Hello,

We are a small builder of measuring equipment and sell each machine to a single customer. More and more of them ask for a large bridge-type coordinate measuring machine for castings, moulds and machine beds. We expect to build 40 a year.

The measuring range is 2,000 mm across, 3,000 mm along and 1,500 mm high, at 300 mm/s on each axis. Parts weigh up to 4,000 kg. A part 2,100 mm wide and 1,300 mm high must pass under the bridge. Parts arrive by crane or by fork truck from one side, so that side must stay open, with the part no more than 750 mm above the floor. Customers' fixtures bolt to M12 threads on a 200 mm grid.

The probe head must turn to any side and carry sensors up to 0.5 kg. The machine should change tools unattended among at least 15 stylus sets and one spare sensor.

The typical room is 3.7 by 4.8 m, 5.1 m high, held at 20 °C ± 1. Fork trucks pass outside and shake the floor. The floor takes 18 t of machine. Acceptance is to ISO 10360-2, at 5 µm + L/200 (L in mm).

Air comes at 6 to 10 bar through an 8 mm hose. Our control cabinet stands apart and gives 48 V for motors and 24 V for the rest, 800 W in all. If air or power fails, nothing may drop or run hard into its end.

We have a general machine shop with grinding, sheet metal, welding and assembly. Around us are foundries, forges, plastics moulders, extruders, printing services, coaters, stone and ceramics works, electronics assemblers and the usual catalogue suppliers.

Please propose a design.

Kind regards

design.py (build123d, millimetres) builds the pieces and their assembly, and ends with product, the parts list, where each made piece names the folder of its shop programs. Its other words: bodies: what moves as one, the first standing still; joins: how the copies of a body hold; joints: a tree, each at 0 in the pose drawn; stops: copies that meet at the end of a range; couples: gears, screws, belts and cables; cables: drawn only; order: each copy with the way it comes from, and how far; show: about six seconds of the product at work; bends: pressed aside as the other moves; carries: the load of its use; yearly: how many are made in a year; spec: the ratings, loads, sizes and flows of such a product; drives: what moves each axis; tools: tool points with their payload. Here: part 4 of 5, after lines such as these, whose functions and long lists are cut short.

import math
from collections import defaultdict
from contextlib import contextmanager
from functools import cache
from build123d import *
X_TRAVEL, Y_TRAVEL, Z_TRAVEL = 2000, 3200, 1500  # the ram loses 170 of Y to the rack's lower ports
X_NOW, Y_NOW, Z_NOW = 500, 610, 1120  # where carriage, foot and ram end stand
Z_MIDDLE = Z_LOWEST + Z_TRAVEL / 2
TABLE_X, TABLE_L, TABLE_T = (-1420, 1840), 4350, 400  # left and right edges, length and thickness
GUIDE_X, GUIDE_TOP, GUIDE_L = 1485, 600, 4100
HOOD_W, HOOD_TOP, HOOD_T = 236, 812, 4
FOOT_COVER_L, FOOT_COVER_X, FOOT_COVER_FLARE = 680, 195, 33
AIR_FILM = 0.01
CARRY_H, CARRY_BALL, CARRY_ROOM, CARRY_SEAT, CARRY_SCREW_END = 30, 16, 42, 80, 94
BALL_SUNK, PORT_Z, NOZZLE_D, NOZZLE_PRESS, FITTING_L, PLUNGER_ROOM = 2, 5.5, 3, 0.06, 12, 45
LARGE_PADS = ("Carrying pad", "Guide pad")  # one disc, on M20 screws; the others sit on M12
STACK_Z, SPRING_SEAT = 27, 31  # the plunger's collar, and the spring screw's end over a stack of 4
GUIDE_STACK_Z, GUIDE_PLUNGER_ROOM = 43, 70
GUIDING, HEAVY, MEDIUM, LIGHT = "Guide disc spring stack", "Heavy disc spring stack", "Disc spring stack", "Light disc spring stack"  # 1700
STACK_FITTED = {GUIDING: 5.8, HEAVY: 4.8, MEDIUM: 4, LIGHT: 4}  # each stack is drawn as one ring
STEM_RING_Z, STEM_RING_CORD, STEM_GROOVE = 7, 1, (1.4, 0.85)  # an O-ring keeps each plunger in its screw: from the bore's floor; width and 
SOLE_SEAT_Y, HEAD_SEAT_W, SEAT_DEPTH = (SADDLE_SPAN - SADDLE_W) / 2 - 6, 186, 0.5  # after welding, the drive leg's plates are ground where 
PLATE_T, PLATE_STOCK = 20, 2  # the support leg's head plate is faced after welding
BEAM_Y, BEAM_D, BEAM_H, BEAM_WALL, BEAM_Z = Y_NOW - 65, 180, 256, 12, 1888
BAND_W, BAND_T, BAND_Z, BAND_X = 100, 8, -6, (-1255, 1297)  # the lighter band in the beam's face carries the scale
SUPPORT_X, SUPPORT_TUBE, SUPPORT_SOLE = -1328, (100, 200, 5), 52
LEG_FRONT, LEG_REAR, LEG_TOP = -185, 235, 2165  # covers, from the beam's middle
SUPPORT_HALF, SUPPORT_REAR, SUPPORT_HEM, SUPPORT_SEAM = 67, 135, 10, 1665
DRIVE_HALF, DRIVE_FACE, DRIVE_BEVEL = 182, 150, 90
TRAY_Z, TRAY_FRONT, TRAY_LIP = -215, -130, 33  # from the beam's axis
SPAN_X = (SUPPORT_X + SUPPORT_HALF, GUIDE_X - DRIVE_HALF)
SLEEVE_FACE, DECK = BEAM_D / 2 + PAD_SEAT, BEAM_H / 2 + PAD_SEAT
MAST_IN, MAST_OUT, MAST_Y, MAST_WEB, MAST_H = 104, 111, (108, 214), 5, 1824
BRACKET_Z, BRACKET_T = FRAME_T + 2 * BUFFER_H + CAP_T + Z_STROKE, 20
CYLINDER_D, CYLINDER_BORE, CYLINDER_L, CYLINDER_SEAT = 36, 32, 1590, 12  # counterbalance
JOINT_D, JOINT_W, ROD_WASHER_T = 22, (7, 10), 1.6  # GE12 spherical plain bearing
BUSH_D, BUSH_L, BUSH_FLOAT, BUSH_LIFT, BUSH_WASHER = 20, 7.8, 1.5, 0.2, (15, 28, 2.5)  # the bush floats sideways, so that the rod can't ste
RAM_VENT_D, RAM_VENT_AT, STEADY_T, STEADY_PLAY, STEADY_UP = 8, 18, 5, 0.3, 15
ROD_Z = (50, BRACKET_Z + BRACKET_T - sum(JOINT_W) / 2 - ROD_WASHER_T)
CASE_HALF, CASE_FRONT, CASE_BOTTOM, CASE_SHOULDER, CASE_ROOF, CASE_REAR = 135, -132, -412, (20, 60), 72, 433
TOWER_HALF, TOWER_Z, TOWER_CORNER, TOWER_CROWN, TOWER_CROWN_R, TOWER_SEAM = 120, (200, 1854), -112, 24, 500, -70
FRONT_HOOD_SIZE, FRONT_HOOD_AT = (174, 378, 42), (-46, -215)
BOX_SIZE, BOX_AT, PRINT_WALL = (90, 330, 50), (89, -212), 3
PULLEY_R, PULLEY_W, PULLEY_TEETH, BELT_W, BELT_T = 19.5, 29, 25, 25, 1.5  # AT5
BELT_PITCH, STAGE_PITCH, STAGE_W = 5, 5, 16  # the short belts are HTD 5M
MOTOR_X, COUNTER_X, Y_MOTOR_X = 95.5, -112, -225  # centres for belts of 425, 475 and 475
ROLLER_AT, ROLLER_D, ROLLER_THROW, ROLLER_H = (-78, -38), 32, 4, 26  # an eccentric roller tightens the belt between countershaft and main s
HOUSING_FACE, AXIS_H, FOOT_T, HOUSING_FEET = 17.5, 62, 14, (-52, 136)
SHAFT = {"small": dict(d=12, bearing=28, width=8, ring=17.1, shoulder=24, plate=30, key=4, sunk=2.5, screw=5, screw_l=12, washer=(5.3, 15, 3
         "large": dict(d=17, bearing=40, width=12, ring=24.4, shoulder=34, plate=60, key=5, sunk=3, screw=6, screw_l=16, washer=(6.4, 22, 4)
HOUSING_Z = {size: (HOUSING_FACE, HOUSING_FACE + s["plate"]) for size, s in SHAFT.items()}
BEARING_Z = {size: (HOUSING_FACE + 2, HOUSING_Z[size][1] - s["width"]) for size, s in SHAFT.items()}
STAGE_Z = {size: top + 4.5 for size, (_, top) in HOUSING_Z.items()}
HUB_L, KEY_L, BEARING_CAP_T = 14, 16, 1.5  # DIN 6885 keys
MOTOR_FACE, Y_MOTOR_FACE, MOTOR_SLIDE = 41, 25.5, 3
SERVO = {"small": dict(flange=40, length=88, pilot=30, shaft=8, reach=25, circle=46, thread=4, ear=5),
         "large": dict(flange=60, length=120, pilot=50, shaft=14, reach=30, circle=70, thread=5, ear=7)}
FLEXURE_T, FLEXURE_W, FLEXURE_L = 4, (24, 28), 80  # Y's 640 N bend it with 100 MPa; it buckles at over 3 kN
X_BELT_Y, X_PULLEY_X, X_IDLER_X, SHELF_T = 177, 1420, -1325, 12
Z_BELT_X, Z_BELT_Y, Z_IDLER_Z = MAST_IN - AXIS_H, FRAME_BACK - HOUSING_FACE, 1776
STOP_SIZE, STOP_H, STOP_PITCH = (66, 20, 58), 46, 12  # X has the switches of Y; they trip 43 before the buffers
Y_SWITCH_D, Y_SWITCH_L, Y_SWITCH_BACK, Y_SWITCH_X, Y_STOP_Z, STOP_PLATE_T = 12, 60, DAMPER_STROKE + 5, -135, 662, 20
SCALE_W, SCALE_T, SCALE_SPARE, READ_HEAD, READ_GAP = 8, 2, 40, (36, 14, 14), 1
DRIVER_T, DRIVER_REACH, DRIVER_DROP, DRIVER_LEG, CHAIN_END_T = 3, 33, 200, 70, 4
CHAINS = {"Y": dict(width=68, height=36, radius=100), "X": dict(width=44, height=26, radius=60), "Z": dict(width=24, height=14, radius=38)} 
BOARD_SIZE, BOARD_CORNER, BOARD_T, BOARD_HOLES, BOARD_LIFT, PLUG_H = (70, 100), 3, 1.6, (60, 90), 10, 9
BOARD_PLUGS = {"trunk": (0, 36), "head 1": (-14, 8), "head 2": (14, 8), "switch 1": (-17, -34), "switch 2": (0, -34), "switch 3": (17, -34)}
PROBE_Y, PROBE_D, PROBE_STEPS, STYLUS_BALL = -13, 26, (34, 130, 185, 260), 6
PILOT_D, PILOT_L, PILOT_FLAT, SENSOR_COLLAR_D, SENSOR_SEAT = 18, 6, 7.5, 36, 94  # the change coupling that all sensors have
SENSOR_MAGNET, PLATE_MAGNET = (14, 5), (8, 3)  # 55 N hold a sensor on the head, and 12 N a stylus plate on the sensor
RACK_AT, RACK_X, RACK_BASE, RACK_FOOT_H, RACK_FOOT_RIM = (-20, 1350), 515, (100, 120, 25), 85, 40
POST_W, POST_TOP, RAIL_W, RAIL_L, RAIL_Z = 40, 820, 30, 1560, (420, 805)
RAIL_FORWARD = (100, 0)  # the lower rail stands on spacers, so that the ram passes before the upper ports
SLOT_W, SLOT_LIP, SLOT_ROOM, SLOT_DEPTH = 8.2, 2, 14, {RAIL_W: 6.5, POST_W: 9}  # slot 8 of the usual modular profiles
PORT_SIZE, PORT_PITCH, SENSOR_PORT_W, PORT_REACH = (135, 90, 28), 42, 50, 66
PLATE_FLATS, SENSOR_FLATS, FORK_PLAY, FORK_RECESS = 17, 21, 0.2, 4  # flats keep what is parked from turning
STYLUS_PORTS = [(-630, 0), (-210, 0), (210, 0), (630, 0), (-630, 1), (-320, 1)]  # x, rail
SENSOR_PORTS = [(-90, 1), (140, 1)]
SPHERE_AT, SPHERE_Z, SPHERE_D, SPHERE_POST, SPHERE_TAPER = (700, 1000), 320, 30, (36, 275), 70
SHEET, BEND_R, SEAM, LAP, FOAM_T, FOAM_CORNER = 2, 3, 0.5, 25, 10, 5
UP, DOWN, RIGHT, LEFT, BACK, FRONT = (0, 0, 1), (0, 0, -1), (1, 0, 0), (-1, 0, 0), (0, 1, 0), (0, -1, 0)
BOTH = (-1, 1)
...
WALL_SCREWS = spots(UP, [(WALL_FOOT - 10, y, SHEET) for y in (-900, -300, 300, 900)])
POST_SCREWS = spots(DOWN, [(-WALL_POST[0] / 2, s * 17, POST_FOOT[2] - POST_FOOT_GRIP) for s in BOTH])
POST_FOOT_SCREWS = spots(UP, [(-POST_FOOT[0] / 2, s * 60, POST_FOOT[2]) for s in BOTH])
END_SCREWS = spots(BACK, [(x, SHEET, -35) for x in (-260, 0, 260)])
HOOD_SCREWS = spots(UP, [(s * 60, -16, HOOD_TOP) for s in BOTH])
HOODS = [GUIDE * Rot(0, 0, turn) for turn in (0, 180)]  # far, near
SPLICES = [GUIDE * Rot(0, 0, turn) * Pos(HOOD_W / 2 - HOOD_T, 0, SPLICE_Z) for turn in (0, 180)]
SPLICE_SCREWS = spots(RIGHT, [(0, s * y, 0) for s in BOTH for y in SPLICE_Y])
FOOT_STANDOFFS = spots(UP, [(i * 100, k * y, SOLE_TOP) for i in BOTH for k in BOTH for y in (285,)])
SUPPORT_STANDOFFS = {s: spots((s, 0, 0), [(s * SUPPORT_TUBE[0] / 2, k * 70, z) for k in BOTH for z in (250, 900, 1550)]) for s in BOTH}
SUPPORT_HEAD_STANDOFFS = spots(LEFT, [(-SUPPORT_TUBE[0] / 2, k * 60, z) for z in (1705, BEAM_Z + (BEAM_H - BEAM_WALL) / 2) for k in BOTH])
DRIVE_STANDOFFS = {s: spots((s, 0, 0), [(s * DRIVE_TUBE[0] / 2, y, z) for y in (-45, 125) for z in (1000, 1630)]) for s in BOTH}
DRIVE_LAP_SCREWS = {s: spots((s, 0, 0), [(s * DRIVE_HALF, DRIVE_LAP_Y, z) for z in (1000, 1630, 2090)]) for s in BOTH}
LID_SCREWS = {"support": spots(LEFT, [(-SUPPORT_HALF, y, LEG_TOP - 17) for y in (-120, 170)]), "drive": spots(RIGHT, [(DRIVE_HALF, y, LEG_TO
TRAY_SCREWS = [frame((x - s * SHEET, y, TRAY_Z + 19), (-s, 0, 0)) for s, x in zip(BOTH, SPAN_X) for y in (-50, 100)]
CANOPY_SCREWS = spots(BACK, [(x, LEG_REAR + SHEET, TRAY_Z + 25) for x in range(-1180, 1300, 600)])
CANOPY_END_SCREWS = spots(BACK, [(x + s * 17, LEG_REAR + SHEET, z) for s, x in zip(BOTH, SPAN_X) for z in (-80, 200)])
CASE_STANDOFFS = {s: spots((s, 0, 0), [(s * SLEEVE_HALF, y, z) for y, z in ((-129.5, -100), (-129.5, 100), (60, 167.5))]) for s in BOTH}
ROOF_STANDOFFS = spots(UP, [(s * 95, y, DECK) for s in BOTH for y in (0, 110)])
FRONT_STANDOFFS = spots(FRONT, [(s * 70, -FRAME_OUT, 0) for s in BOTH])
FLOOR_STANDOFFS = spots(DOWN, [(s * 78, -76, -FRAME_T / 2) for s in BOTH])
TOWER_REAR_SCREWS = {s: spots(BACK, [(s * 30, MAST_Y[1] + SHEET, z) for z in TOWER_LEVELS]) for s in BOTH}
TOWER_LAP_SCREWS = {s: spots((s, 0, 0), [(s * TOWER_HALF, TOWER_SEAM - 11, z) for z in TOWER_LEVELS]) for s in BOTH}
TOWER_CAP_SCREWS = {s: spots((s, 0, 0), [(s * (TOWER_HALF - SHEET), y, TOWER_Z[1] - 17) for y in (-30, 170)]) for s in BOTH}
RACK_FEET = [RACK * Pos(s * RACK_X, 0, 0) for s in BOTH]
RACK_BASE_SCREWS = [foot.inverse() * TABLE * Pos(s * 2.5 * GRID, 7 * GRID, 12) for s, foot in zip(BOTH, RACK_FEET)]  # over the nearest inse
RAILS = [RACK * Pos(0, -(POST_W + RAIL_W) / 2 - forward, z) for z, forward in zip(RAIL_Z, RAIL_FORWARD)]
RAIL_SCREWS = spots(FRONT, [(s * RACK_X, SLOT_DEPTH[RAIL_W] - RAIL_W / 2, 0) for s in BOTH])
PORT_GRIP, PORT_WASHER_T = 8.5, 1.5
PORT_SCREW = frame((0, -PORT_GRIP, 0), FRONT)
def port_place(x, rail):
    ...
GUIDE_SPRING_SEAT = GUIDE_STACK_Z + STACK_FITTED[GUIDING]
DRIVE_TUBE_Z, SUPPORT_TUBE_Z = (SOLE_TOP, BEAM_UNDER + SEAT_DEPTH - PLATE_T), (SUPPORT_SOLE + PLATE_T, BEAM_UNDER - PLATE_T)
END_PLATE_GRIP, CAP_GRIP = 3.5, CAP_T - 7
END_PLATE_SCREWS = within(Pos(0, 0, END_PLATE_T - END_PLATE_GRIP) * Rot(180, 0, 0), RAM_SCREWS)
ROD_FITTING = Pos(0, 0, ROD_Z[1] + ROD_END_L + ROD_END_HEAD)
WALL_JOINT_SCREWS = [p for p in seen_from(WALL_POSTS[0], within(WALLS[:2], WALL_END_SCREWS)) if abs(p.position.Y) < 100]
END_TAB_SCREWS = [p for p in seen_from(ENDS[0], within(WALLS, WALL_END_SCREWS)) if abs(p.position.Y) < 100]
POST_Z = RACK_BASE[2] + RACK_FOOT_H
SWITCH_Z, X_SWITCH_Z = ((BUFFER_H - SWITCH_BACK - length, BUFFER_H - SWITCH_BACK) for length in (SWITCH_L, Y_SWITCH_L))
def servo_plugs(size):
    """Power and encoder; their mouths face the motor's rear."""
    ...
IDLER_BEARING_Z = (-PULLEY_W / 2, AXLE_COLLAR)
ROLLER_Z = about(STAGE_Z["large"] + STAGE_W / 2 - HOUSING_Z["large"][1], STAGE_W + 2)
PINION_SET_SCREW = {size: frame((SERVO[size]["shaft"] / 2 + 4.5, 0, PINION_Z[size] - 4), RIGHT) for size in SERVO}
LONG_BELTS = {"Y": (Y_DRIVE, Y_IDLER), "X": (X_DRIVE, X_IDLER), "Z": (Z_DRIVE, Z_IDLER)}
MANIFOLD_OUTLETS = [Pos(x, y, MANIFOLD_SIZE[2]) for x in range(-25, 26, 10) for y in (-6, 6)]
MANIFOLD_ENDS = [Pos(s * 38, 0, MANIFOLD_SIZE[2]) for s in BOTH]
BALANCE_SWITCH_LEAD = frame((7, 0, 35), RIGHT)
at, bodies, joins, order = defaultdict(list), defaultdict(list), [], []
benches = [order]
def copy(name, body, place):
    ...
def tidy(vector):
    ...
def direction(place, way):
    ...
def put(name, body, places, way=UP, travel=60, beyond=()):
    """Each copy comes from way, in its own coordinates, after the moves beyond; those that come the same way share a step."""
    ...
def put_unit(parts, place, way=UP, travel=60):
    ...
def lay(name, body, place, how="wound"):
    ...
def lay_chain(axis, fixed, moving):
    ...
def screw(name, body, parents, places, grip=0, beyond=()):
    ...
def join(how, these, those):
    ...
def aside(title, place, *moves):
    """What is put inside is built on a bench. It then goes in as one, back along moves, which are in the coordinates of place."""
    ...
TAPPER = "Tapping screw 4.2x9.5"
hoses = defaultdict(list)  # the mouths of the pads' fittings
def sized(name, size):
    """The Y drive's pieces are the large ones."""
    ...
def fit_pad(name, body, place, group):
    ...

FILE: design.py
def fit_sprung_screw(body, place, stack):
    large = stack == GUIDING
    seat, room = (GUIDE_STACK_Z, GUIDE_PLUNGER_ROOM) if large else (STACK_Z, PLUNGER_ROOM)
    shift = Pos(0, 0, seat + STACK_FITTED[stack] - (GUIDE_SPRING_SEAT if large else SPRING_SEAT))
    with aside("sprung screw", place, (0, 0, 80 if large else 50)):
        put("Guide plunger" if large else "Pad plunger", body, place)
        put(stack, body, place * Pos(0, 0, seat), UP, 30)
        lay("Guide stem ring" if large else "Stem ring", body, place * Pos(0, 0, room - STEM_RING_Z), "opened")
        put("Guide spring screw" if large else "Spring screw", body, place * shift, UP, 30)

def fit_pads(body, parent, pads, out, group):
    """Each pad is pushed onto its ball, and hangs there. The screws are backed off while the guide is threaded in."""
    for (name, stack, p), seat in zip(pads, seats(pads)):
        place, large = parent * p * Pos(0, 0, AIR_FILM), name in LARGE_PADS
        if stack:
            fit_sprung_screw(body, place, stack)
        else:
            put("Carrying screw" if large else "Pad screw", body, place, UP, 80 if large else 50)
        put("Locknut M20" if large else "Locknut M12", body, parent * seat, UP, 20)
        with aside("pad", parent, direction(p, (0, 0, -15 if large else -10)), out(p)):
            fit_pad(name, body, place, group)


def fit_reader(body, place):
    with aside("read head", place, (70, 0, 0)):
        put("Read head bracket", body, place)
        put("Read head", body, place, DOWN)
        screw("Button screw M3x6", body, place, READ_HEAD_SCREWS, SHEET)
    screw("Button screw M3x8", body, place, READER_SCREWS, SHEET)


def fit_link(body, place, size):
    with aside("belt link", place, (0, 0, 40)):
        put("Flexure", body, place)
        clamp = put(sized("Belt clamp", size), body, place * CLAMP)
        screw("Locked screw M5x10", body, place * CLAMP, CLAMP_ROOT_SCREWS, FLEXURE_T)
    screw("Locked screw M5x12", body, place, LINK_SCREWS, FLEXURE_T)
    return clamp[0]


def fit_driver(body, place):
    put("Chain driver", body, place, BACK)
    screw("Button screw M6x16", body, place, DRIVER_SCREWS, DRIVER_T)


def fit_manifold(body, place):
    put("Manifold", body, place)
    screw("Cap screw M4x16", body, place, MANIFOLD_SCREWS, 6)


def fit_end_stop(body, buffer, switch):
    name = put("Buffer", body, buffer, UP, 30)
    put("Limit switch", body, switch, UP, 60)
    put("Switch nut M8", body, switch, UP, 30)
    return name[0]


def fit_stop_block(body, place):
    with aside("stop", place, (0, 0, 60)):
        put("Stop block", body, place)
        buffer = put("Buffer", body, place * STOP_BUFFER, UP, 30)
        put("X limit switch", body, place * STOP_SWITCH, UP, 70)
        put("Locknut M12", body, place * STOP_SWITCH * frame((0, 0, -STOP_SIZE[1]), DOWN), UP, 40)
    screw("Cap screw M6x60", body, place, STOP_SCREWS)
    return buffer[0]


def fit_y_stop(s, plate, damper, switch):
    outside = frame((0, 0, -STOP_PLATE_T), DOWN)
    with aside("Y stop", plate, (0, s * 100, 0)):
        put("Stop plate", "frame", plate)
        _, tip = put_unit([("Damper", "frame"), ("Damper rod", "frame")], damper, DOWN, 100)
        put("Locknut M20", "frame", damper * outside, UP, 90)
        put("Y limit switch", "frame", switch, DOWN, 50)
        put("Locknut M12", "frame", switch * outside, UP, 40)
    screw("Cap screw M8x35", "frame", plate, STOP_PLATE_SCREWS[s])
    return tip


def fit_board(body, sheet=None):
    place = BOARDS[body]
    if sheet:
        join("press", put("Clinch stand-off", body, raised(within(place, BOARD_SCREWS), -SHEET), DOWN, 20), sheet)
    else:
        put("Stand-off M3x10", body, within(place, BOARD_SCREWS), UP, 20)
    put("Junction board", body, place * Pos(0, 0, BOARD_LIFT))
    screw("Button screw M3x6", body, place, BOARD_SCREWS, BOARD_LIFT + BOARD_T)


def fit_shaft_end(size, body, place):
    put(sized("Shaft washer", size), body, place, UP, 20)
    screw("Shaft screw M{screw}x{screw_l}".format(**SHAFT[size]), body, place, HERE, SHAFT[size]["washer"][2])


def fit_bearing(size, inside, outside, place, way):
    return put_unit([(sized("Bearing inner ring", size), inside), (sized("Bearing outer ring", size), outside)], place, way)


def fit_shaft(size, body, turning, housing, seat, place, pulley):
    """A shaft on two bearings in seat, with a wheel on one end and pulley on the other."""
    top = HOUSING_Z[size][1]
    with aside("shaft", seat, (0, 0, top + 30)):
        shaft = put(sized("Drive shaft", size), turning, place)
        join("press", fit_bearing(size, turning, body, place * Pos(0, 0, BEARING_Z[size][0]), DOWN), shaft + housing)
        put(sized("Bearing spacer", size), body, place, UP, 80)
        join("press", fit_bearing(size, turning, body, place * Pos(0, 0, BEARING_Z[size][1]), UP), shaft + housing)
    put(sized("Bearing cap", size), body, seat * Pos(0, 0, top))
    screw("Button screw M3x8", body, seat, bearing_cap_screws(size), top + BEARING_CAP_T)
    for key, along in zip(shaft_keys(size), BOTH):
        path = [direction(place, (SHAFT[size]["sunk"] + 0.5, 0, 0)), direction(place, (0, 0, 40 * along))]
        benches[-1].append({"put": [copy(sized("Key", size), turning, place * key)], "path": path})
    wheels = put(sized("Stage wheel", size), turning, place, UP, 30) + put(pulley, turning, place, DOWN, 45)
    fit_shaft_end(size, turning, place * Pos(0, 0, STAGE_Z[size] + HUB_L))
    fit_shaft_end(size, turning, place * frame((0, 0, -PULLEY_W / 2), DOWN))
    return wheels


def fit_motor(axis, body, place, size, grip):
    rotor, large = f"{axis} rotor", size == "large"
    with aside("motor", place, (0, 0, -60)):
        motor = put_unit([(f"{axis} servo stator", body), (f"{axis} servo rotor", rotor), *[("Z brake", body)] * (axis == "Z")], place)
        pinion = put(sized("Motor pinion", size), rotor, place, UP, 30)
        screw("Set screw M3x5", rotor, place, [PINION_SET_SCREW[size]])
    screw("Locked screw M5x20" if large else "Locked screw M4x16", body, place, motor_screws(size), grip)
    for ear in motor_screws(size):
        seat = place * ear * frame((0, 0, -SERVO[size]["ear"]), DOWN)
        if large:
            put("Nut M5", body, seat, UP, 120)
        else:
            put("Nut M4", body, seat, UP, 5, [direction(place, ear.position * 0.3)])
    return motor[:2], pinion[0]


def stage_belt(name, size, body, wheel, pinion):
    middle = Pos(0, 0, STAGE_Z[size] + STAGE_W / 2)
    start, axis = (wheel * middle).position, Plane(wheel).z_dir
    along = pinion.position - start
    return lay(name, body, frame(start, axis, along - axis * along.dot(axis)))


couples, drives, hinges = [], [], []


def hinge(name, on, place):
    hinges.append({"name": name, "type": "hinge", "on": on, "moves": name, "at": tidy(place.position), "axis": direction(place, UP)})


def fit_small_drive(axis, body, place):
    """100 W, 12 to 72 teeth: 0.32 N m x 6 on a pitch radius of 19.9 is 96 N, and 3000 rpm are 1040 mm/s. X's amplifier is set to give no more than the carriage's pads bear."""
    with aside("drive", place, (0, 90, 0)):
        housing = put("Drive housing", body, place)
        wheel, pulley = fit_shaft("small", body, f"{axis} pulley", housing, place, place, "Belt pulley")
        motor, pinion = fit_motor(axis, body, place * MOTOR, "small", HOUSING_Z["small"][1] - MOTOR_FACE)
        belt = stage_belt("Stage belt", "small", body, place, place * MOTOR)
    screw("Cap screw M6x25", body, place, HOUSING_SCREWS)
    hinge(f"{axis} pulley", body, place * Pos(0, 0, BEARINGS_MID["small"]))
    hinge(f"{axis} rotor", body, place * MOTOR)
    couples.append({"follows": f"{axis} rotor", "drive": f"{axis} pulley", "between": [pinion, wheel], "belt": belt})
    drives.append({"joint": axis, "by": motor, "rated": 92, "peak": {"X": 120, "Z": 275}[axis], "speed": 300, "brake": axis == "Z"})
    return pulley


def fit_y_drive():
    """400 W, twice 22 to 72 teeth: 1.27 N m x 10.7 is 680 N, and 3000 rpm are 580 mm/s. The amplifier is set to the rated current, braking too: more would unseat the pads."""
    counter, seat, motor_place = Y_DRIVE * COUNTERSHAFT, Y_DRIVE * Pos(COUNTER_X, 0, 0), Y_DRIVE * Y_MOTOR
    with aside("drive", Y_DRIVE, (0, 90, 0)):
        plate = put("Y drive plate", "frame", Y_DRIVE)
        motor, pinion = fit_motor("Y", "frame", motor_place, "large", Y_MOTOR_FACE - HOUSING_FACE)
        wheel, pulley = fit_shaft("large", "frame", "Y pulley", plate, Y_DRIVE, Y_DRIVE, "Y belt pulley")
        counter_wheel, counter_pinion = fit_shaft("large", "frame", "Y countershaft", plate, seat, counter, "Counter pinion")
        _, roller = put_unit([("Tension hub", "frame"), ("Tension roller", "Y roller")], Y_DRIVE * ROLLER)
        screw("Cap screw M8x40", "frame", Y_DRIVE * ROLLER, [ROLLER_SCREW], ROLLER_H)
        belts = stage_belt("Y counter belt", "large", "frame", Y_DRIVE, counter), stage_belt("Y stage belt", "large", "frame", counter, motor_place)
    put("Cap screw M8x40", "frame", within(Y_DRIVE, Y_PLATE_SCREWS), UP, 120)
    for name, place in (("Y pulley", Y_DRIVE), ("Y countershaft", seat)):
        hinge(name, "frame", place * Pos(0, 0, BEARINGS_MID["large"]))
    hinge("Y rotor", "frame", Y_DRIVE * Pos(Y_MOTOR_X, 0, Y_MOTOR_FACE))
    hinge("Y roller", "frame", Y_DRIVE * ROLLER * Pos(0, 0, sum(ROLLER_Z) / 2))
    couples.append({"follows": "Y countershaft", "drive": "Y pulley", "between": [counter_pinion, wheel], "belt": belts[0]})
    couples.append({"follows": "Y roller", "drive": "Y pulley", "between": [roller, wheel], "belt": belts[0], "crossed": True})
    couples.append({"follows": "Y rotor", "drive": "Y countershaft", "between": [pinion, counter_wheel], "belt": belts[1]})
    drives.append({"joint": "Y", "by": motor, "rated": 640, "peak": 640, "speed": 300})
    return pulley


def fit_idler(axis, body, place, cheek, move):
    turning, cheeks = f"{axis} idler", within(place, IDLER_CHEEKS)
    with aside("idler", place, move):
        axle = put("Idler axle", body, place)
        first = fit_bearing("small", body, turning, place * Pos(0, 0, IDLER_BEARING_Z[0]), DOWN)
        wheel = put("Idler pulley", turning, place)
        for rings in (first, fit_bearing("small", body, turning, place * Pos(0, 0, IDLER_BEARING_Z[1]), UP)):
            join("press", rings, axle + wheel)
        for side, way in zip(cheeks, (DOWN, UP)):
            put(cheek, body, side, way, 30)
        screw("Locked screw M6x35", body, cheeks, [TAKE_UP_SCREW])
    hinge(turning, body, place)
    return wheel[0]


def fit_long_belt(axis, size, body, moving, link, clamp, pulley, idler):
    """Each of the belt's two ends lies under a cap of its own; it is drawn as a closed loop on the fixed body."""
    drive, far = LONG_BELTS[axis]
    belt = lay(f"{axis} belt", body, frame(drive.position, Plane(drive).z_dir, far.position - drive.position))
    caps = within(link * CLAMP, clamp_caps(size))
    put(sized("Clamp cap", size), moving, caps, BACK, 120)
    screw("Locked screw M4x12", moving, caps, clamp_cap_screws(size))
    couples.insert(0, {"follows": f"{axis} pulley", "drive": axis, "between": [clamp, pulley], "belt": belt})
    couples.append({"follows": f"{axis} idler", "drive": f"{axis} pulley", "between": [idler, pulley], "belt": belt})


def fit_standoffs(body, parent, places, length):
    put(f"Stand-off M5x{length}", body, within(parent, places), UP, 20)


def fix_on_standoffs(body, parent, places, length):
    screw("Button screw M5x8", body, parent, places, length + SHEET)


def fit_lined(body, cover, cover_place, moves, liners):
    with aside("lined cover", cover_place, *moves):
        shell = put(cover, body, cover_place)
        for name, place in liners:
            join("glue", put(name, body, cover_place * place, UP, 30), shell)


def build_base():
    feet = [put("Slave isolator" if place is SLAVE else "Isolator", "frame", place)[0] for place in ISOLATORS]
    table = [copy("Granite table", "frame", TABLE)]
    order.append({"put": table + [copy("Table insert", "frame", p) for p in within(TABLE, INSERTS)], "from": list(UP), "travel": 300})
    join("rests", table * len(feet), feet)
    guide = put("Granite guide", "frame", GUIDE, UP, 300)
    join("glue", guide, table)
    # Each scale lies on elastic tape, and is fast at one point only, so that it doesn't grow with its bed; the join says glue
    join("glue", put("Y scale", "frame", Pos(0, -Y_NOW, 0) * Y_READER * Pos(READER_X, 0, 0)), guide)
    put("Chain trough", "frame", TROUGH)
    screw("Button screw M6x16", "frame", TROUGH, TROUGH_SCREWS)


def build_y_axis():
    for saddle in reversed(SADDLES):
        with aside("saddle", saddle, (0, -GUIDE_L, 0)):
            casting = put("Foot saddle", "bridge", saddle)
            join("press", put("Dowel", "bridge", raised(within(saddle, SOLE_PIN), -12)), casting)
            put("Carrying screw", "bridge", saddle * Pos(0, 0, AIR_FILM), UP, 250)
            put("Locknut M20", "bridge", saddle * Pos(0, 0, CARRY_SEAT), UP, 200)
            with aside("pad", saddle, (0, 0, -15), (0, 200, 0)):
                fit_pad("Carrying pad", "bridge", saddle * Pos(0, 0, AIR_FILM) * Rot(0, 0, 90 if saddle is SADDLES[0] else -90), "foot")
            turn = Location() if saddle is SADDLES[0] else Rot(0, 0, 180)
            fit_pads("bridge", saddle, [(n, s, p * turn) for n, s, p in SADDLE_PADS], lambda p: (0, 200, 0), "foot")
            if saddle is SADDLES[0]:
                fit_driver("bridge", Y_DRIVER)
                fit_manifold("bridge", Y_MANIFOLD)
                clamp = fit_link("bridge", Y_LINK, "large")
            else:
                fit_reader("bridge", Y_READER)
    buffers = [fit_y_stop(*end) for end in zip(BOTH, STOP_PLATES, DAMPERS, Y_SWITCHES)]
    pulley, idler = fit_y_drive(), fit_idler("Y", "frame", Y_IDLER, "Y idler bracket", (-60, 0, 0))
    screw("Cap screw M8x40", "frame", within(Y_IDLER, IDLER_CHEEKS), Y_BRACKET_SCREWS)
    fit_long_belt("Y", "large", "frame", "bridge", Y_LINK, clamp, pulley, idler)
    lay_chain("Y", "frame", "bridge")
    screw("Button screw M4x16", "frame", CHAIN_AT["Y"], chain_screws("Y"), 3)
    screw("Button screw M4x6", "bridge", Y_DRIVER, CHAIN_END_SCREWS)
    with aside("far end", ENDS[0], (0, 100, 0)):
        fit_board("frame", put("Far end cover", "frame", ENDS[0]))
        for name, place in zip(("Motor socket", "Signal socket"), SOCKETS):
            put(name, "frame", ENDS[0] * place)
        screw(TAPPER, "frame", within(ENDS[0], SOCKETS), SOCKET_SCREWS, 3)
        put("Air unit", "frame", ENDS[0] * AIR_UNIT)
        screw(TAPPER, "frame", ENDS[0] * AIR_UNIT, AIR_UNIT_SCREWS, 2)
        put("Air reservoir", "frame", ENDS[0] * RESERVOIR)
        screw(TAPPER, "frame", ENDS[0] * RESERVOIR, RESERVOIR_SCREWS, 2)
    cover = put("Near end cover", "frame", ENDS[1], BACK, 100)
    join("clamp", put("Stop button", "frame", ENDS[1] * STOP_BUTTON, UP, 100), cover)  # by a ring behind the sheet, which is not drawn
    screw("Button screw M8x16", "frame", ENDS, END_SCREWS)
    return buffers


def build_portal():
    with aside("drive leg", DRIVE_LEG, (0, 0, 100)):
        parts = put("Sole plate", "bridge", SOLE) + put("Drive leg", "bridge", DRIVE_LEG) + put("Drive head plate", "bridge", DRIVE_HEAD)
        join("weld", parts[::2], parts[1:2])  # fillet welds all round
        join("press", put("Dowel", "bridge", DRIVE_HEAD * Pos(0, 0, -14)), parts[2:])
    screw("Cap screw M10x40", "bridge", SADDLES, SOLE_SCREWS, PLATE_T - SEAT_DEPTH)
    with aside("support leg", SUPPORT_LEG, (0, 0, 100)):
        parts = put("Support foot plate", "bridge", SUPPORT_LEG * Pos(0, 0, SUPPORT_TUBE_Z[0])) + put("Support leg", "bridge", SUPPORT_LEG) + put("Support head plate", "bridge", SUPPORT_HEAD)
        join("weld", parts[::2], parts[1:2])
        join("press", put("Dowel", "bridge", SUPPORT_HEAD * Pos(0, 0, -14)), parts[2:])
        put("Carrying screw", "bridge", SUPPORT_LEG * Pos(0, 0, AIR_FILM), DOWN)
        put("Locknut M20", "bridge", SUPPORT_LEG * Pos(0, 0, SUPPORT_SOLE - 10), DOWN)
        with aside("pad", SUPPORT_LEG, (0, 0, -30)):
            fit_pad("Carrying pad", "bridge", SUPPORT_LEG * Pos(0, 0, AIR_FILM) * Rot(0, 0, 90), "support")
    with aside("beam", BEAM, (0, 0, 100)):
        beam = put("Crossbeam", "bridge", BEAM)
        carrier = put("Scale carrier", "bridge", BEAM * Pos(0, (BAND_T - BEAM_D) / 2, BAND_Z), FRONT)
        join("glue", carrier, beam)
        join("glue", put("X scale", "bridge", Pos(-X_NOW, 0, 0) * X_READER * Pos(READER_X, 0, 0)), carrier)
        with aside("carriage", SLEEVE, (X_TRAVEL - X_NOW, 0, 0)):
            put("Carriage body", "carriage", SLEEVE)
            fit_pads("carriage", SLEEVE, SLEEVE_PADS, lambda p: (math.copysign(250, p.position.X), 0, 0), "carriage")
            fit_reader("carriage", X_READER)
            fit_driver("carriage", X_DRIVER)
            for place in (X_MANIFOLD, Z_MANIFOLD):
                fit_manifold("carriage", place)
            clamp = fit_link("carriage", X_LINK, "small")
    for head, which in ((DRIVE_HEAD, "drive"), (SUPPORT_HEAD, "support")):
        put("Cap screw M12x30", "bridge", raised(within(head, BEAM_SCREWS[which]), BEAM_WALL), UP, 300)
    buffers = [fit_stop_block("bridge", p) for p in X_STOPS]
    for which, (place, _, _) in SHELVES.items():
        put(f"{which.title()} shelf", "bridge", place, BACK)
        screw("Cap screw M8x25", "bridge", place, shelf_screws(which))
    pulley, idler = fit_small_drive("X", "bridge", X_DRIVE), fit_idler("X", "bridge", X_IDLER, "Idler block", (0, 60, 0))
    screw("Cap screw M6x25", "bridge", within(X_IDLER, IDLER_CHEEKS), IDLER_SCREWS, SHELF_T)
    fit_long_belt("X", "small", "bridge", "carriage", X_LINK, clamp, pulley, idler)
    fit_board("bridge")
    brackets = put("Tie bracket", "bridge", TIE_BRACKETS, BACK)
    screw("Button screw M5x8", "bridge", TIE_BRACKETS, TIE_BRACKET_SCREWS, SHEET)
    join("tie", [lay("Riser tie", "bridge", p, "tied") for p in TIE_BRACKETS], brackets)
    return buffers


def build_z_axis():
    with aside("lower frame", LOWER_FRAME, (0, -150, 0)):
        put("Lower ram frame", "carriage", LOWER_FRAME)
        fit_pads("carriage", LOWER_FRAME, FRAME_PADS, lambda p: (0, 0, 100), "lower")
    screw("Cap screw M8x25", "carriage", LOWER_FRAME, LOWER_FRAME_SCREWS)
    with aside("upper frame", UPPER_FRAME, (0, 0, 100)):
        put("Upper ram frame", "carriage", UPPER_FRAME)
        fit_pads("carriage", UPPER_FRAME, [(n, s, p * Rot(0, 0, 180)) for n, s, p in FRAME_PADS], lambda p: (0, 0, -100), "upper")
        fit_reader("carriage", Z_READER)
        buffers = [fit_end_stop("carriage", UPPER_FRAME * LOW_BUFFER, UPPER_FRAME * LOW_SWITCH)]
    screw("Cap screw M8x45", "carriage", UPPER_FRAME, UPPER_FRAME_SCREWS)
    seat = CAP * Pos(0, 0, CYLINDER_SEAT)
    with aside("ram", RAM, (0, 0, Z_TRAVEL)):
        ram = put("Ram", "ram", RAM)
        join("glue", put("Z scale", "ram", Pos(0, 0, Z_NOW - Z_MIDDLE) * Z_READER * Pos(READER_X, 0, 0)), ram)
        join("glue", put("Cable sleeve", "ram", RAM * HEAD_CABLE_HOLE, UP, 30), ram)
        put("Ram end plate", "ram", RAM, DOWN)
        screw("Cap screw M6x16", "ram", RAM, END_PLATE_SCREWS)
        with aside("counterbalance", RAM, (0, 0, CYLINDER_L + 30)):
            cap = put("Ram cap", "ram", CAP)
            put("Rod bush", "ram", seat * Pos(0, 0, BUSH_LIFT), DOWN)
            join("glue", put("Bush washer", "ram", seat * Pos(0, 0, -BUSH_WASHER[2]), DOWN), cap)
            put("Balance rod", "carriage", COLUMN * Pos(0, 0, ROD_Z[0]), UP, Z_TRAVEL)
            put("Ball piston", "carriage", COLUMN * Pos(0, 0, ROD_Z[0]), DOWN)  # both ends of the rod go in with thread sealant, which also locks them
            cylinder = put("Balance cylinder", "ram", seat, DOWN, Z_TRAVEL)
            join("glue", cylinder, cap)
            join("glue", put("Cylinder steady", "ram", seat * Pos(0, 0, STEADY_UP - CYLINDER_L), DOWN, 30), cylinder)
        screw("Cap screw M6x30", "ram", CAP, RAM_SCREWS, CAP_GRIP)
        clamp = fit_link("ram", Z_LINK, "small")
    pulley = fit_small_drive("Z", "carriage", Z_DRIVE)
    with aside("mast", COLUMN, (0, 0, 200), (0, 400, 0)):
        mast = put("Mast", "carriage", COLUMN)
        idler = fit_idler("Z", "carriage", Z_IDLER, "Idler block", (0, 0, -100))
        screw("Button screw M6x16", "carriage", within(Z_IDLER, IDLER_CHEEKS), IDLER_SCREWS, MAST_OUT - MAST_IN)
    screw("Button screw M8x20", "carriage", COLUMN, MAST_FOOT_SCREWS, MAST_OUT - MAST_IN)
    put("Rod washer", "carriage", COLUMN * Pos(0, 0, ROD_Z[1]))
    with aside("top bracket", BRACKET, (0, 0, 15), (0, -260, 0)):
        bracket = put("Top bracket", "carriage", BRACKET)
        joint = put("Ball joint", "carriage", BRACKET * Pos(0, 0, BRACKET_T - JOINT_W[0] / 2))
        join("press", joint, bracket)
        buffers.append(fit_end_stop("carriage", BRACKET * HIGH_BUFFER, BRACKET * HIGH_SWITCH))
    screw("Button screw M6x16", "carriage", BRACKET, BRACKET_SCREWS, MAST_OUT - MAST_IN)
    put("Rod end", "carriage", COLUMN * Pos(0, 0, ROD_Z[1]))
    put("Balance fitting", "carriage", COLUMN * ROD_FITTING)
    join("tie", [lay("Mast tie", "carriage", p, "tied") for p in within(COLUMN, MAST_TIES)], mast)
    lay_chain("Z", "carriage", "ram")
    screw("Button screw M4x16", "carriage", CHAIN_AT["Z"], chain_screws("Z"), CHAIN_SHOE["Z"] + 3)
    screw("Button screw M4x8", "ram", CAP, [Z_CHAIN_SCREW], 3)
    fit_long_belt("Z", "small", "carriage", "ram", Z_LINK, clamp, pulley, idler)
    return buffers


BRUSHES = ["Brush strip", "Right brush strip", "Left brush strip", "Brush strip"]  # as WALLS; the foot stands between the far two


def fit_hood():
    """It goes on once the bridge is levelled and squared. The far half is lowered before the foot, and slid through it."""
    far, near = ([p for p in raised(within(SPLICES, SPLICE_SCREWS), HOOD_T) if s * p.position.Y > 0] for s in (1, -1))
    with aside("hood", GUIDE, (0, Y_NOW - FOOT_COVER_L / 2 - TABLE_L / 2 - 10, 0), (0, 0, 200)):
        put("Guide hood", "frame", HOODS[0])
        put("Hood splice", "frame", SPLICES, DOWN, 100)
        put("Button screw M6x12", "frame", far, UP, 24)
    put("Guide hood", "frame", HOODS[1], UP, 200)
    put("Button screw M6x12", "frame", near, UP, 24)
    screw(TAPPER, "frame", ENDS, HOOD_SCREWS)


def close_guide():
    fit_hood()
    for place in WALL_POSTS:
        with aside("wall post", place, (200, 0, 0)):
            put("Wall post foot", "frame", place)
            put("Wall post", "frame", place)
            screw("Cap screw M8x25", "frame", place, POST_SCREWS)
    screw("Cap screw M8x35", "frame", WALL_POSTS, POST_FOOT_SCREWS)
    for place, brush in zip(WALLS, BRUSHES):
        fit_lined("frame", "Guide wall", place, [(250, 0, 0)], [(brush, Location())])
    screw("Button screw M4x8", "frame", WALL_POSTS, WALL_JOINT_SCREWS)
    screw("Button screw M6x16", "frame", WALLS, WALL_SCREWS)
    screw(TAPPER, "frame", ENDS, END_TAB_SCREWS)
    fit_standoffs("bridge", FOOT, FOOT_STANDOFFS, 70)
    put("Front foot cover", "bridge", FOOT, FRONT, 400)
    put("Rear foot cover", "bridge", FOOT, BACK, 400)
    fix_on_standoffs("bridge", FOOT, FOOT_STANDOFFS, 70)


def close_portal():
    outer = SUPPORT_STANDOFFS[-1] + SUPPORT_HEAD_STANDOFFS
    fit_standoffs("bridge", SUPPORT_LEG, outer + SUPPORT_STANDOFFS[1], 15)
    liner = {s: frame((s * (SUPPORT_HALF - SHEET), 0, 900), (-s, 0, 0), UP) for s in BOTH}
    fit_lined("bridge", "Support leg cover", SUPPORT_LEG, [(-200, 0, 0)], [("Support leg foam", liner[-1])])
    put("Support head cover", "bridge", SUPPORT_LEG, LEFT, 200)
    fit_lined("bridge", "Support leg panel", SUPPORT_LEG, [(100, 0, 0)], [("Support leg foam", liner[1])])
    fix_on_standoffs("bridge", SUPPORT_LEG, outer + SUPPORT_STANDOFFS[1], 15)
    put("Support leg lid", "bridge", SUPPORT_LEG, UP, 450)
    screw(TAPPER, "bridge", SUPPORT_LEG, LID_SCREWS["support"])
    put("Room sensor", "bridge", ROOM_SENSOR)
    put(TAPPER, "bridge", raised(within(ROOM_SENSOR, ROOM_SENSOR_SCREWS), 3))
    fit_standoffs("bridge", DRIVE_LEG, DRIVE_STANDOFFS[-1] + DRIVE_STANDOFFS[1], 30)
    liner = {s: frame((s * (DRIVE_HALF - SHEET), 70, 1315), (-s, 0, 0), UP) for s in BOTH}
    fit_lined("bridge", "Drive leg cover", DRIVE_LEG, [(400, 0, 0)], [("Drive leg foam", liner[1])])
    fit_lined("bridge", "Drive leg front", DRIVE_LEG, [(0, -200, 0)], [("Drive leg foam", frame((0, LEG_FRONT + SHEET, z), BACK, UP)) for z in (1250, 1840)])
    fit_lined("bridge", "Drive leg panel", DRIVE_LEG, [(-100, 0, 0)], [("Drive leg foam", liner[-1])])
    fix_on_standoffs("bridge", DRIVE_LEG, DRIVE_STANDOFFS[-1] + DRIVE_STANDOFFS[1], 30)
    put("Drive leg lid", "bridge", DRIVE_LEG, UP, 450)
    put("Beam tray", "bridge", BEAM, DOWN, 15, [(0, 400, 0)])
    screw(TAPPER, "bridge", DRIVE_LEG, DRIVE_LAP_SCREWS[-1] + DRIVE_LAP_SCREWS[1] + LID_SCREWS["drive"])
    screw(TAPPER, "bridge", BEAM, TRAY_SCREWS, beyond=[(0, 0, 40), (0, 400, 0)])
    lay_chain("X", "bridge", "carriage")
    screw("Button screw M4x10", "bridge", CHAIN_AT["X"], [p * Rot(180, 0, 0) for p in chain_screws("X")], SHEET)
    put("Nut M4", "bridge", raised(within(CHAIN_AT["X"], chain_screws("X")), CHAIN_SHOE["X"]), UP, 30)
    screw("Button screw M4x6", "carriage", X_DRIVER, CHAIN_END_SCREWS)
    fit_lined("bridge", "Beam canopy", BEAM, [(0, 0, 550)], [("Beam foam", frame((sum(SPAN_X) / 2 + s * 625, LEG_REAR, 130), FRONT, RIGHT)) for s in BOTH])
    screw(TAPPER, "bridge", BEAM, CANOPY_SCREWS)
    screw("Tapping screw 4.2x13", "bridge", BEAM, CANOPY_END_SCREWS)

def close_carriage():
    for s, name in zip(BOTH, ("Left tower side", "Right tower side")):
        fit_lined("carriage", name, COLUMN, [(s * 150, 0, 0)], [("Tower foam", frame((s * (TOWER_HALF - 2 * SHEET), 10, 1000), (-s, 0, 0), UP))])
        screw("Button screw M5x8", "carriage", COLUMN, TOWER_REAR_SCREWS[s])
    put("Tower front", "carriage", COLUMN, FRONT, 100)
    put("Tower cap", "carriage", COLUMN)
    for s in BOTH:
        screw(TAPPER, "carriage", COLUMN, TOWER_LAP_SCREWS[s] + TOWER_CAP_SCREWS[s])
    fit_standoffs("carriage", SLEEVE, CASE_STANDOFFS[-1] + CASE_STANDOFFS[1], 15)
    fit_standoffs("carriage", SLEEVE, ROOF_STANDOFFS, 70)
    fit_standoffs("carriage", UPPER_FRAME, FRONT_STANDOFFS, 40)
    fit_standoffs("carriage", LOWER_FRAME, FLOOR_STANDOFFS, 60)
    with aside("carriage front", COLUMN, (0, 0, -560), (0, -400, 0)):
        front = put("Carriage front", "carriage", COLUMN)
        fit_board("carriage", front)
        join("snap", put("Grommet", "carriage", CASE_HOLES, UP, 20), front)
        put("Balance regulator", "carriage", REGULATOR)
        screw(TAPPER, "carriage", REGULATOR, REGULATOR_SCREWS, 2)
        put("Balance switch", "carriage", REGULATOR * GAUGE_PORT, UP, 20)
    fix_on_standoffs("carriage", UPPER_FRAME, FRONT_STANDOFFS, 40)
    fix_on_standoffs("carriage", LOWER_FRAME, FLOOR_STANDOFFS, 60)
    for name, place, size in (("Front hood", FRONT_HOOD, FRONT_HOOD_SIZE), ("Interface box", INTERFACE_BOX, BOX_SIZE)):
        put(name, "carriage", place)
        put(TAPPER, "carriage", raised(within(place, shell_screws(size)), PRINT_WALL), UP, 70)
    put("Carriage roof", "carriage", COLUMN, UP, 250)
    fix_on_standoffs("carriage", SLEEVE, ROOF_STANDOFFS, 70)
    put("Left carriage cover", "carriage", COLUMN, LEFT)
    put("Right carriage cover", "carriage", COLUMN, RIGHT)
    fix_on_standoffs("carriage", SLEEVE, CASE_STANDOFFS[-1] + CASE_STANDOFFS[1], 15)


def fit_probe():
    head = [copy("Head housing", "ram", RAM), copy("Head swivel", "swivel", KNUCKLE), copy("Head knuckle", "knuckle", KNUCKLE)]
    order.append({"put": head, "from": list(DOWN), "travel": 60})
    for place in HEAD_SCREWS:
        screw("Button screw M4x12", "ram", RAM, [place], 6, [tidy(place.position * 4)])
    holder = head[2:]
    for magnet, size, face, name in (("Sensor magnet", SENSOR_MAGNET, PROBE_STEPS[0] - PILOT_L, "Scanning probe"), ("Plate magnet", PLATE_MAGNET, PROBE_STEPS[1], "Stylus plate")):
        disc = put(magnet, "knuckle", PROBE * Pos(0, 0, face - size[1]), UP, 20)
        join("glue", disc, holder)
        holder = put(name, "knuckle", PROBE)
        join("magnet", disc, holder)
    put("Stylus", "knuckle", PROBE)
    drives.extend({"joint": joint, "by": pair, "rated": 0.5, "peak": 1, "speed": 40, "brake": True} for joint, pair in (("A", head[:2]), ("B", head[1:])))


def build_rack():
    for foot in RACK_FEET:
        with aside("rack post", foot, (0, 0, 100)):
            put("Rack base", "frame", foot)
            put("Rack foot", "frame", foot * Pos(0, 0, RACK_BASE[2]))
            put("Rack post", "frame", foot * Pos(0, 0, POST_Z))
            screw("Cap screw M8x120", "frame", foot, spots(DOWN, [(0, 0, 10)]))
            put("Slot nut", "frame", [foot * frame((0, SLOT_LIP - POST_W / 2, z), FRONT, UP) for z in RAIL_Z], RIGHT, 450)
    put("Cap screw M12x30", "frame", [foot * place for foot, place in zip(RACK_FEET, RACK_BASE_SCREWS)])
    put("Rail spacer", "frame", [RAILS[0] * Pos(s * RACK_X, RAIL_W / 2, 0) for s in BOTH], FRONT)
    put("Rack rail", "frame", RAILS, FRONT)
    places = [port_place(*p) for p in STYLUS_PORTS + SENSOR_PORTS]
    put("Slot nut", "frame", [p * frame((0, SLOT_LIP, 0), FRONT, RIGHT) for p in places], LEFT, RAIL_L)
    for rail, forward in zip(RAILS, RAIL_FORWARD):
        screw(f"Cap screw M6x{30 + forward}", "frame", rail, RAIL_SCREWS)
    ports = put("Stylus port", "frame", places[:len(STYLUS_PORTS)], FRONT) + put("Sensor port", "frame", places[len(STYLUS_PORTS):], FRONT)
    put("Spring washer", "frame", within(places, [PORT_SCREW]), UP, 120)
    put("Cap screw M6x16", "frame", raised(within(places, [PORT_SCREW]), PORT_WASHER_T), UP, 120)
    forks = [p * Pos(0, -PORT_REACH, PORT_SIZE[2] / 2 - FORK_RECESS) for p in places]
    for name, i in (("Long stylus set", 5), ("Stylus set", 4), ("Star stylus set", 0), ("Short stylus set", 1)):
        join("snap", put(name, "frame", forks[i], FRONT), [ports[i]])
    for name, i in (("Parked probe", 6), ("Parked adapter", 7)):  # the head comes to the upper ports swivelled by half a turn, so the pilots' flats face the rail
        join("snap", put(name, "frame", forks[i] * frame((0, 0, SENSOR_SEAT), DOWN, LEFT), FRONT), [ports[i]])
    put("Sphere post", "frame", TABLE * Pos(*SPHERE_AT))
    put("Reference sphere", "frame", TABLE * Pos(*SPHERE_AT, SPHERE_POST[1]))


build_base()
Y_BUFFERS, X_BUFFERS, Z_BUFFERS = build_y_axis(), build_portal(), build_z_axis()
close_guide()
close_portal()
close_carriage()
fit_probe()
build_rack()


# ---------------------------------------------------------------- cables and hoses
# The cabinet stands apart, with controller, three amplifiers, braking resistors, scale interpolators, probe interface and safety relay. It plugs into the motor socket and the signal socket.
# 48 V, 16 A, motor socket: each amplifier feeds its motor by a cable of its own. Y: 4 x 1.5 mm2, 10 A at most. X and Z: 4 x 0.5 mm2, 2.7 A; at the peak X takes 3.5 A and Z 8 A.
# 24 V, 0.3 A, motor socket: the safety relay's brake output reaches the Z brake by a pair of 0.25 mm2 in the Z motor cable.
# 5 V, 0.15 A each, signal socket: each amplifier feeds and reads its motor's encoder.
# 24 V, 0.5 A each, signal socket: three trunks run to the junction boards on frame, bridge and carriage; each board is fused and makes 5 V for its read heads.
#   Frame board: both Y limit switches, supply pressure switch. Bridge board: Y read head, both X limit switches, room sensor. Carriage board: X and Z read heads, both Z limit switches, balance switch.
#   Each read head sends three pairs: A, B and its scale's reference mark, on which the axis finds its zero.
# 24 V, 1 A, signal socket: the head cable carries the probe head's motors, encoders and locks, the sensor's signals and its collision contact.
# Stop circuit, category 1, signal socket: the button's two contacts, both pressure switches, the collision contact, the six limit switches and each amplifier's fault contact open the safety relay.
#   The amplifiers brake with all their force: from 300 mm/s Y stands in 31 mm, X in 35 and Z in 5, from a probing speed of 10 mm/s in under 0.1.
#   Only 0.5 s later does the Z brake drop and is the 48 V cut, and the contactors lay the motors' windings on the braking resistors. If the mains or an amplifier fail, this happens at once.
# The board is the same in all three places, so that some of its sockets stay empty.
# Air, 5 bar: service unit, Y manifold, Z manifold, X manifold; a hose to each pad, and one through the regulator to the counterbalance. A branch feeds the isolators.
#   If the supply fails, check valve and reservoir keep the pads afloat for over a second, by when the axes stand.
# In the counterbalance 3.2 bar on 691 mm2 lift 221 N, the weight of ram and head, so that the Z motor only accelerates them. Under 2.6 bar, 41 N less, the balance switch opens.

Y_POWER, X_POWER, Z_POWER = ((d, "#d9731a rubber") for d in (9, 7, 8))
SIGNAL, HEAD_SIGNAL, SENSOR = (6, "#2f7d46 rubber"), (HEAD_CABLE_D, "#2f7d46 rubber"), (4, "black rubber")
AIR_MAIN, AIR_BRANCH_HOSE, AIR_HOSE = ((d, "#3a78c8 plastic") for d in (8, 6, 4))
cables = []


def lead(kind, *runs):
    """A run is (body, place, point, ...). Corners are rounded to four diameters where there is room, or to a point's fourth number."""
    d, finish = kind
    points = [(body, (place * Pos(*p[:3])).position, p[3] if len(p) > 3 else 4 * d) for body, place, *run in runs for p in run]
    spans = [b[1] - a[1] for a, b in zip(points, points[1:])]
    halves = [0, *(math.tan(math.radians(a.get_angle(b)) / 2) for a, b in zip(spans, spans[1:])), 0]
    wanted = [p[2] * half for p, half in zip(points, halves)]
    room = [min(1, span.length / max(a + b, 1e-6)) for span, a, b in zip(spans, wanted, wanted[1:])]
    through = []
    for i, (body, p, _) in enumerate(points):
        reach = wanted[i] * min(room[max(i - 1, 0):i + 1])
        for side, span in ((-1, spans[max(i - 1, 0)]), (1, spans[min(i, len(spans) - 1)])):
            way = span.normalized()
            if not through or (Vector(through[-1][1]) - p - way * reach * side).length > 0.5:
                through.append([body, tidy(p + way * reach * side), tidy(way)])
    cables.append({"d": d, "finish": finish, "through": through})


def into(body, place, length, depth=0):
    """The last run, straight into a plug or port whose z points out of it."""
    return body, place, (0, 0, length), (0, 0, -depth)


def out_of(body, place, length, depth=0):
    return body, place, (0, 0, -depth), (0, 0, length)


def board_plug(body, name, length=22):
    return into(body, BOARDS[body] * Pos(*BOARD_PLUGS[name], BOARD_LIFT + BOARD_T + PLUG_H), length, 3.5)


def socket(which, across, up):
    return ENDS[0] * SOCKETS[which] * frame((up, across, -14), DOWN)


def switch_rear(place, span=SWITCH_Z):
    return place * frame((0, 0, span[0]), DOWN)


def behind(place, length, origin):
    """The point so far behind a switch, seen from origin."""
    return (origin.inverse() * switch_rear(place) * Pos(0, 0, length)).position


def through_chain(axis, fixed, moving, lane):
    radius, back = CHAINS[axis]["radius"], CHAIN_LOOP[axis] - CHAINS[axis]["radius"]
    return ((fixed, CHAIN_AT[axis], (60, lane, 0), (back, lane, 0, radius), (back, lane, 2 * radius, radius)), (moving, CHAIN_AT[axis], (CHAIN_OFFSET[axis], lane, 2 * radius)))


Y_LANES = {"X motor": 184.5, "Z motor": 192.5, "air": 201, "X encoder": 209, "Z encoder": 216, "bridge": 223, "carriage": 230, "head": 237}  # from the guide's middle
X_LANES = {"Z motor": 172.5, "air": 181, "Z encoder": 188.7, "carriage": 195.4, "head": 201.6}  # from the beam's axis
Z_LANE = -6.4  # beside the screws in the chain's shoe
RISERS = {**{name: (147, y) for name, y in X_LANES.items()}, "X motor": (147, 213), "X encoder": (147, 222), "bridge": (133, 195), "Y scale": (133, 169), "support": (133, 215)}
SLEEVE_LANES = {"head": (-26.5, 143), "Z motor": (-19, 147), "Z encoder": (-12.5, 143.5), "air": (16, 145), "carriage": (25, 144.5)}
MAST_LANES = {name: (MAST_TIES[0].position.X, MAST_Y[0] - ahead) for name, ahead in (("balance", 3), ("switch", 8))}
CHAIN_TOP = 2 * CHAINS["Y"]["radius"] + CHAINS["Y"]["height"] / 2 + SHEET
TRAY_RUN = BEAM_Z + TRAY_Z + SHEET + CHAINS["X"]["height"] / 2


def along_guide(name, start=250):
    x = Y_LANES[name]
    return ("frame", GUIDE, (x, TABLE_L / 2 - start, 4.5), (x, 60, 4.5), (x, -40, 20)), *through_chain("Y", "frame", "bridge", CHAIN_AT["Y"].position.X - GUIDE_X - x)


def up_the_leg(name):
    x, (riser, y) = Y_LANES[name], RISERS[name]
    return *along_guide(name), ("bridge", DRIVE_LEG, (x, y, CHAIN_TOP), (x, y, 330), (riser, y, 520))


def along_beam(name):
    (riser, y), (x, z) = RISERS[name], SLEEVE_LANES[name]
    return (("bridge", DRIVE_LEG, (riser, y, TRAY_RUN)), *through_chain("X", "bridge", "carriage", y - CHAIN_AT["X"].position.Y + BEAM_Y),
            ("carriage", SLEEVE, (x, y, X_DRIVER.position.Z - SLEEVE.position.Z - DRIVER_DROP), (x, y, z), (x, -SLEEVE_FACE - 25, z)))


def from_socket(which, across, up=-8):
    return out_of("frame", socket(which, across, up), 70)


def wire_frame():
    encoder, power = within(Y_DRIVE * Y_MOTOR, servo_plugs("large"))
    plugs, end = (ENDS[0].inverse() * power).position, TABLE_L / 2
    near, far = (switch_rear(place, Y_SWITCH_Z) for place in Y_SWITCHES)
    lead(Y_POWER, out_of("frame", socket(0, 0, 20), 42), ("frame", ENDS[0], (plugs.X - 37, -54, 150), (plugs.X - 37, plugs.Y, 350)), into("frame", power, 37))
    lead(SIGNAL, out_of("frame", socket(1, -6, 20), 40), ("frame", ENDS[0], (244, -52, 210), (100, -66, 210), (plugs.X - 57, -66, 210), (plugs.X - 57, plugs.Y, 350)), into("frame", encoder, 57))
    lead(SIGNAL, out_of("frame", socket(1, 4, 20), 50), ("frame", ENDS[0], (254, -62, 336)), board_plug("frame", "trunk", 41.4))
    lead(SIGNAL, out_of("frame", socket(1, 9, 6), 80), ("frame", GUIDE, (255, end - 200, 3.5), (255, 0, 3.5), (255, -90, 9), (290, -140, 9), (290, -220, 3.5), (290, 75 - end, 3.5), (290, 75 - end, 400)),
         into("frame", ENDS[1] * STOP_BUTTON * frame((0, 0, -45), DOWN), 32))
    lead(SENSOR, out_of("frame", near, 20), ("frame", GUIDE, (Y_SWITCH_X, near.position.Y - 20, 2.5)), ("frame", ENDS[0], (Y_SWITCH_X, -150, 2.5), (-227, -42.6, 150)), board_plug("frame", "switch 1"))
    lead(SENSOR, out_of("frame", far, 20), ("frame", ENDS[0], (-260, -60, Y_STOP_Z), (-260, -60, 266)), board_plug("frame", "switch 2", 39.4))
    lead(SENSOR, out_of("frame", ENDS[0] * AIR_UNIT * AIR_OUTLET * frame((9, 0, 0), DOWN), 30), ("frame", ENDS[0], (243, -28, 266), (160, -75, 266)), board_plug("frame", "switch 3", 54.4))


def wire_bridge():
    for name, kind, start, plug, reach in (("X motor", X_POWER, from_socket(0, -5), 0, 41), ("X encoder", SIGNAL, from_socket(1, -13), 1, 50)):
        mouth = X_DRIVE * MOTOR * servo_plugs("small")[1 - plug]
        lead(kind, start, *up_the_leg(name), ("bridge", DRIVE_LEG, (*RISERS[name], mouth.position.Z - TABLE.position.Z)), into("bridge", mouth, reach))
    lead(SIGNAL, from_socket(1, 0), *up_the_leg("bridge"), ("bridge", DRIVE_LEG, (*RISERS["bridge"], 1436)), board_plug("bridge", "trunk", 24.4))
    lead(SENSOR, out_of("bridge", Y_READER * frame((READER_X + READ_HEAD[0] / 2, 0, 10), RIGHT), 145), ("bridge", DRIVE_LEG, (*RISERS["Y scale"], 560), (*RISERS["Y scale"], 1408)),
         ("bridge", DRIVE_LEG, (70, 192.6, 1408)), board_plug("bridge", "head 1"))
    left, right = (switch_rear(stop * STOP_SWITCH, X_SWITCH_Z) for stop in X_STOPS)
    lead(SENSOR, out_of("bridge", left, 18), ("bridge", BEAM, (left.position.X - 18, 136, -210), (1230, 136, -210), (1230, 136, -60), (1350, 136, -60), (1400, 163, -60)),
         ("bridge", DRIVE_LEG, (-85, 163, 1330), (17, 192.6, 1300)), board_plug("bridge", "switch 1"))
    lead(SENSOR, out_of("bridge", right, 125), ("bridge", DRIVE_LEG, (-70, 163, BEAM_Z - 12), (-70, 163, 1345), (0, 192.6, 1320)), board_plug("bridge", "switch 2"))
    lead(SENSOR, out_of("bridge", ROOM_SENSOR * frame((28, 0, 0), DOWN), 124), ("bridge", BEAM, (-1271, 130, -209), (-1300, 165, -204), (-1300, 215, -195)),
         ("bridge", DRIVE_LEG, (-50, 215, BEAM_Z - 195), (-50, 215, 1366)), board_plug("bridge", "switch 3", 44.4))


def to_carriage_board(plug, across, up):
    """Through the carriage's front into the interface box."""
    x, z = CASE_HOLES[1].position.X - X_NOW + across, CASE_HOLES[1].position.Z - COLUMN.position.Z + up
    return ("carriage", COLUMN, (x, -40, z), (x, CASE_FRONT - 42.6, z)), board_plug("carriage", plug)


def wire_carriage():
    encoder, power = within(Z_DRIVE * MOTOR, servo_plugs("small"))
    lead(Z_POWER, from_socket(0, 5), *up_the_leg("Z motor"), *along_beam("Z motor"), ("carriage", COLUMN, (-60, 49, -31), (-60, 49, 142)), into("carriage", power, 30))
    lead(SIGNAL, from_socket(1, -6.5), *up_the_leg("Z encoder"), *along_beam("Z encoder"), ("carriage", COLUMN, (-47, 49, -45)), into("carriage", encoder, 93.5))
    lead(SIGNAL, from_socket(1, 6.5), *up_the_leg("carriage"), *along_beam("carriage"), ("carriage", COLUMN, (100, 70, -70)), *to_carriage_board("trunk", -3, -6))
    lead(HEAD_SIGNAL, from_socket(1, 13), *up_the_leg("head"), *along_beam("head"), ("carriage", COLUMN, (-100, 62, -35), (-100, 62, 200), (-93, Z_BELT_Y + Z_LANE, 400)), *through_chain("Z", "carriage", "ram", Z_LANE),
         ("ram", RAM, (-17, Z_BELT_Y + Z_LANE, HEAD_CABLE_Z - 20), (HEAD_CABLE_X, 75, HEAD_CABLE_Z), (HEAD_CABLE_X, -18, HEAD_CABLE_Z), (HEAD_CABLE_X, -18, 250), (0, 0, 100), (0, 0, 5)))
    lead(SENSOR, out_of("carriage", X_READER * frame((READER_X - READ_HEAD[0] / 2, 0, 10), LEFT), 20), ("carriage", SLEEVE, (32, -100, -9), (7, -100, -9), (7, -175, -9), (110, -215, 30)),
         *to_carriage_board("head 1", -8, 3))
    lead(SENSOR, out_of("carriage", Z_READER * frame((READER_X + READ_HEAD[0] / 2, 0, 10), RIGHT), 60), *to_carriage_board("head 2", 5, -5))
    lead(SENSOR, out_of("carriage", switch_rear(UPPER_FRAME * LOW_SWITCH), 50), ("carriage", COLUMN, (-78, -80, -60), (60, -80, -60), (80, 10, -75)), *to_carriage_board("switch 1", -2, 7))
    lead(SENSOR, out_of("carriage", switch_rear(BRACKET * HIGH_SWITCH), 25), ("carriage", COLUMN, (*MAST_LANES["switch"], behind(BRACKET * HIGH_SWITCH, 25, COLUMN).Z), (*MAST_LANES["switch"], 60), (-104, 46, -10), (-101, 46, -70), (-90, -90, -70), (70, -90, -70), (90, 10, -60)),
         *to_carriage_board("switch 3", 6, 4))
    lead(SENSOR, out_of("carriage", REGULATOR * GAUGE_PORT * BALANCE_SWITCH_LEAD, 63), ("carriage", COLUMN, (-112, -105, -200), (-112, -105, -50), (50, -105, -50), (80, 20, -50)),
         *to_carriage_board("switch 2", 0, 1))


def outlet(body, manifold, column, row, length):
    return into(body, manifold * MANIFOLD_OUTLETS[2 * column + row], length, 8)


def pipe_foot():
    ends = within(Y_MANIFOLD, MANIFOLD_ENDS)
    lead(AIR_MAIN, out_of("frame", ENDS[0] * AIR_UNIT * AIR_OUTLET * Rot(180, 0, 0), 100, 10), *along_guide("air", 400),
         ("bridge", FOOT, (Y_LANES["air"], -90, CHAIN_TOP), (Y_LANES["air"], -90, 330), (140, -90, 520), (140, -90, 661)), into("bridge", ends[1], 135, 8))
    lead(AIR_MAIN, out_of("bridge", ends[0], 225, 8), ("bridge", DRIVE_LEG, (-98, RISERS["air"][1], 630), (*RISERS["air"], 630)), *along_beam("air"),
         ("carriage", SLEEVE, (22, -225, 145)), into("carriage", Z_MANIFOLD * MANIFOLD_ENDS[1], 65, 8))
    for i, mouth in enumerate(hoses["foot"]):
        front, (x, y, z) = i >= 4, (FOOT.inverse() * mouth).position
        column, turn = (0, 2, 3, 4)[i % 4], (205 - 7 * (i % 4)) * (-1 if front else 1)
        rise = ([], [(x, turn, 615)], [(x, turn, 615)], [(125, turn, z), (125, turn, 615)])[i % 4]
        lead(AIR_HOSE, out_of("bridge", mouth, abs(y - turn), 8), ("bridge", FOOT, *rise, (10 * column - 85, turn, 615 if rise else z)), outlet("bridge", Y_MANIFOLD, column, front, turn + 225))
    lead(AIR_HOSE, out_of("bridge", hoses["support"][0], 56, 8), ("bridge", SUPPORT_LEG, (0, 118, TRAY_RUN - 3), (0, 215, TRAY_RUN - 3)),
         ("bridge", DRIVE_LEG, (*RISERS["support"], TRAY_RUN - 3), (*RISERS["support"], 667)), outlet("bridge", Y_MANIFOLD, 5, 0, 375))
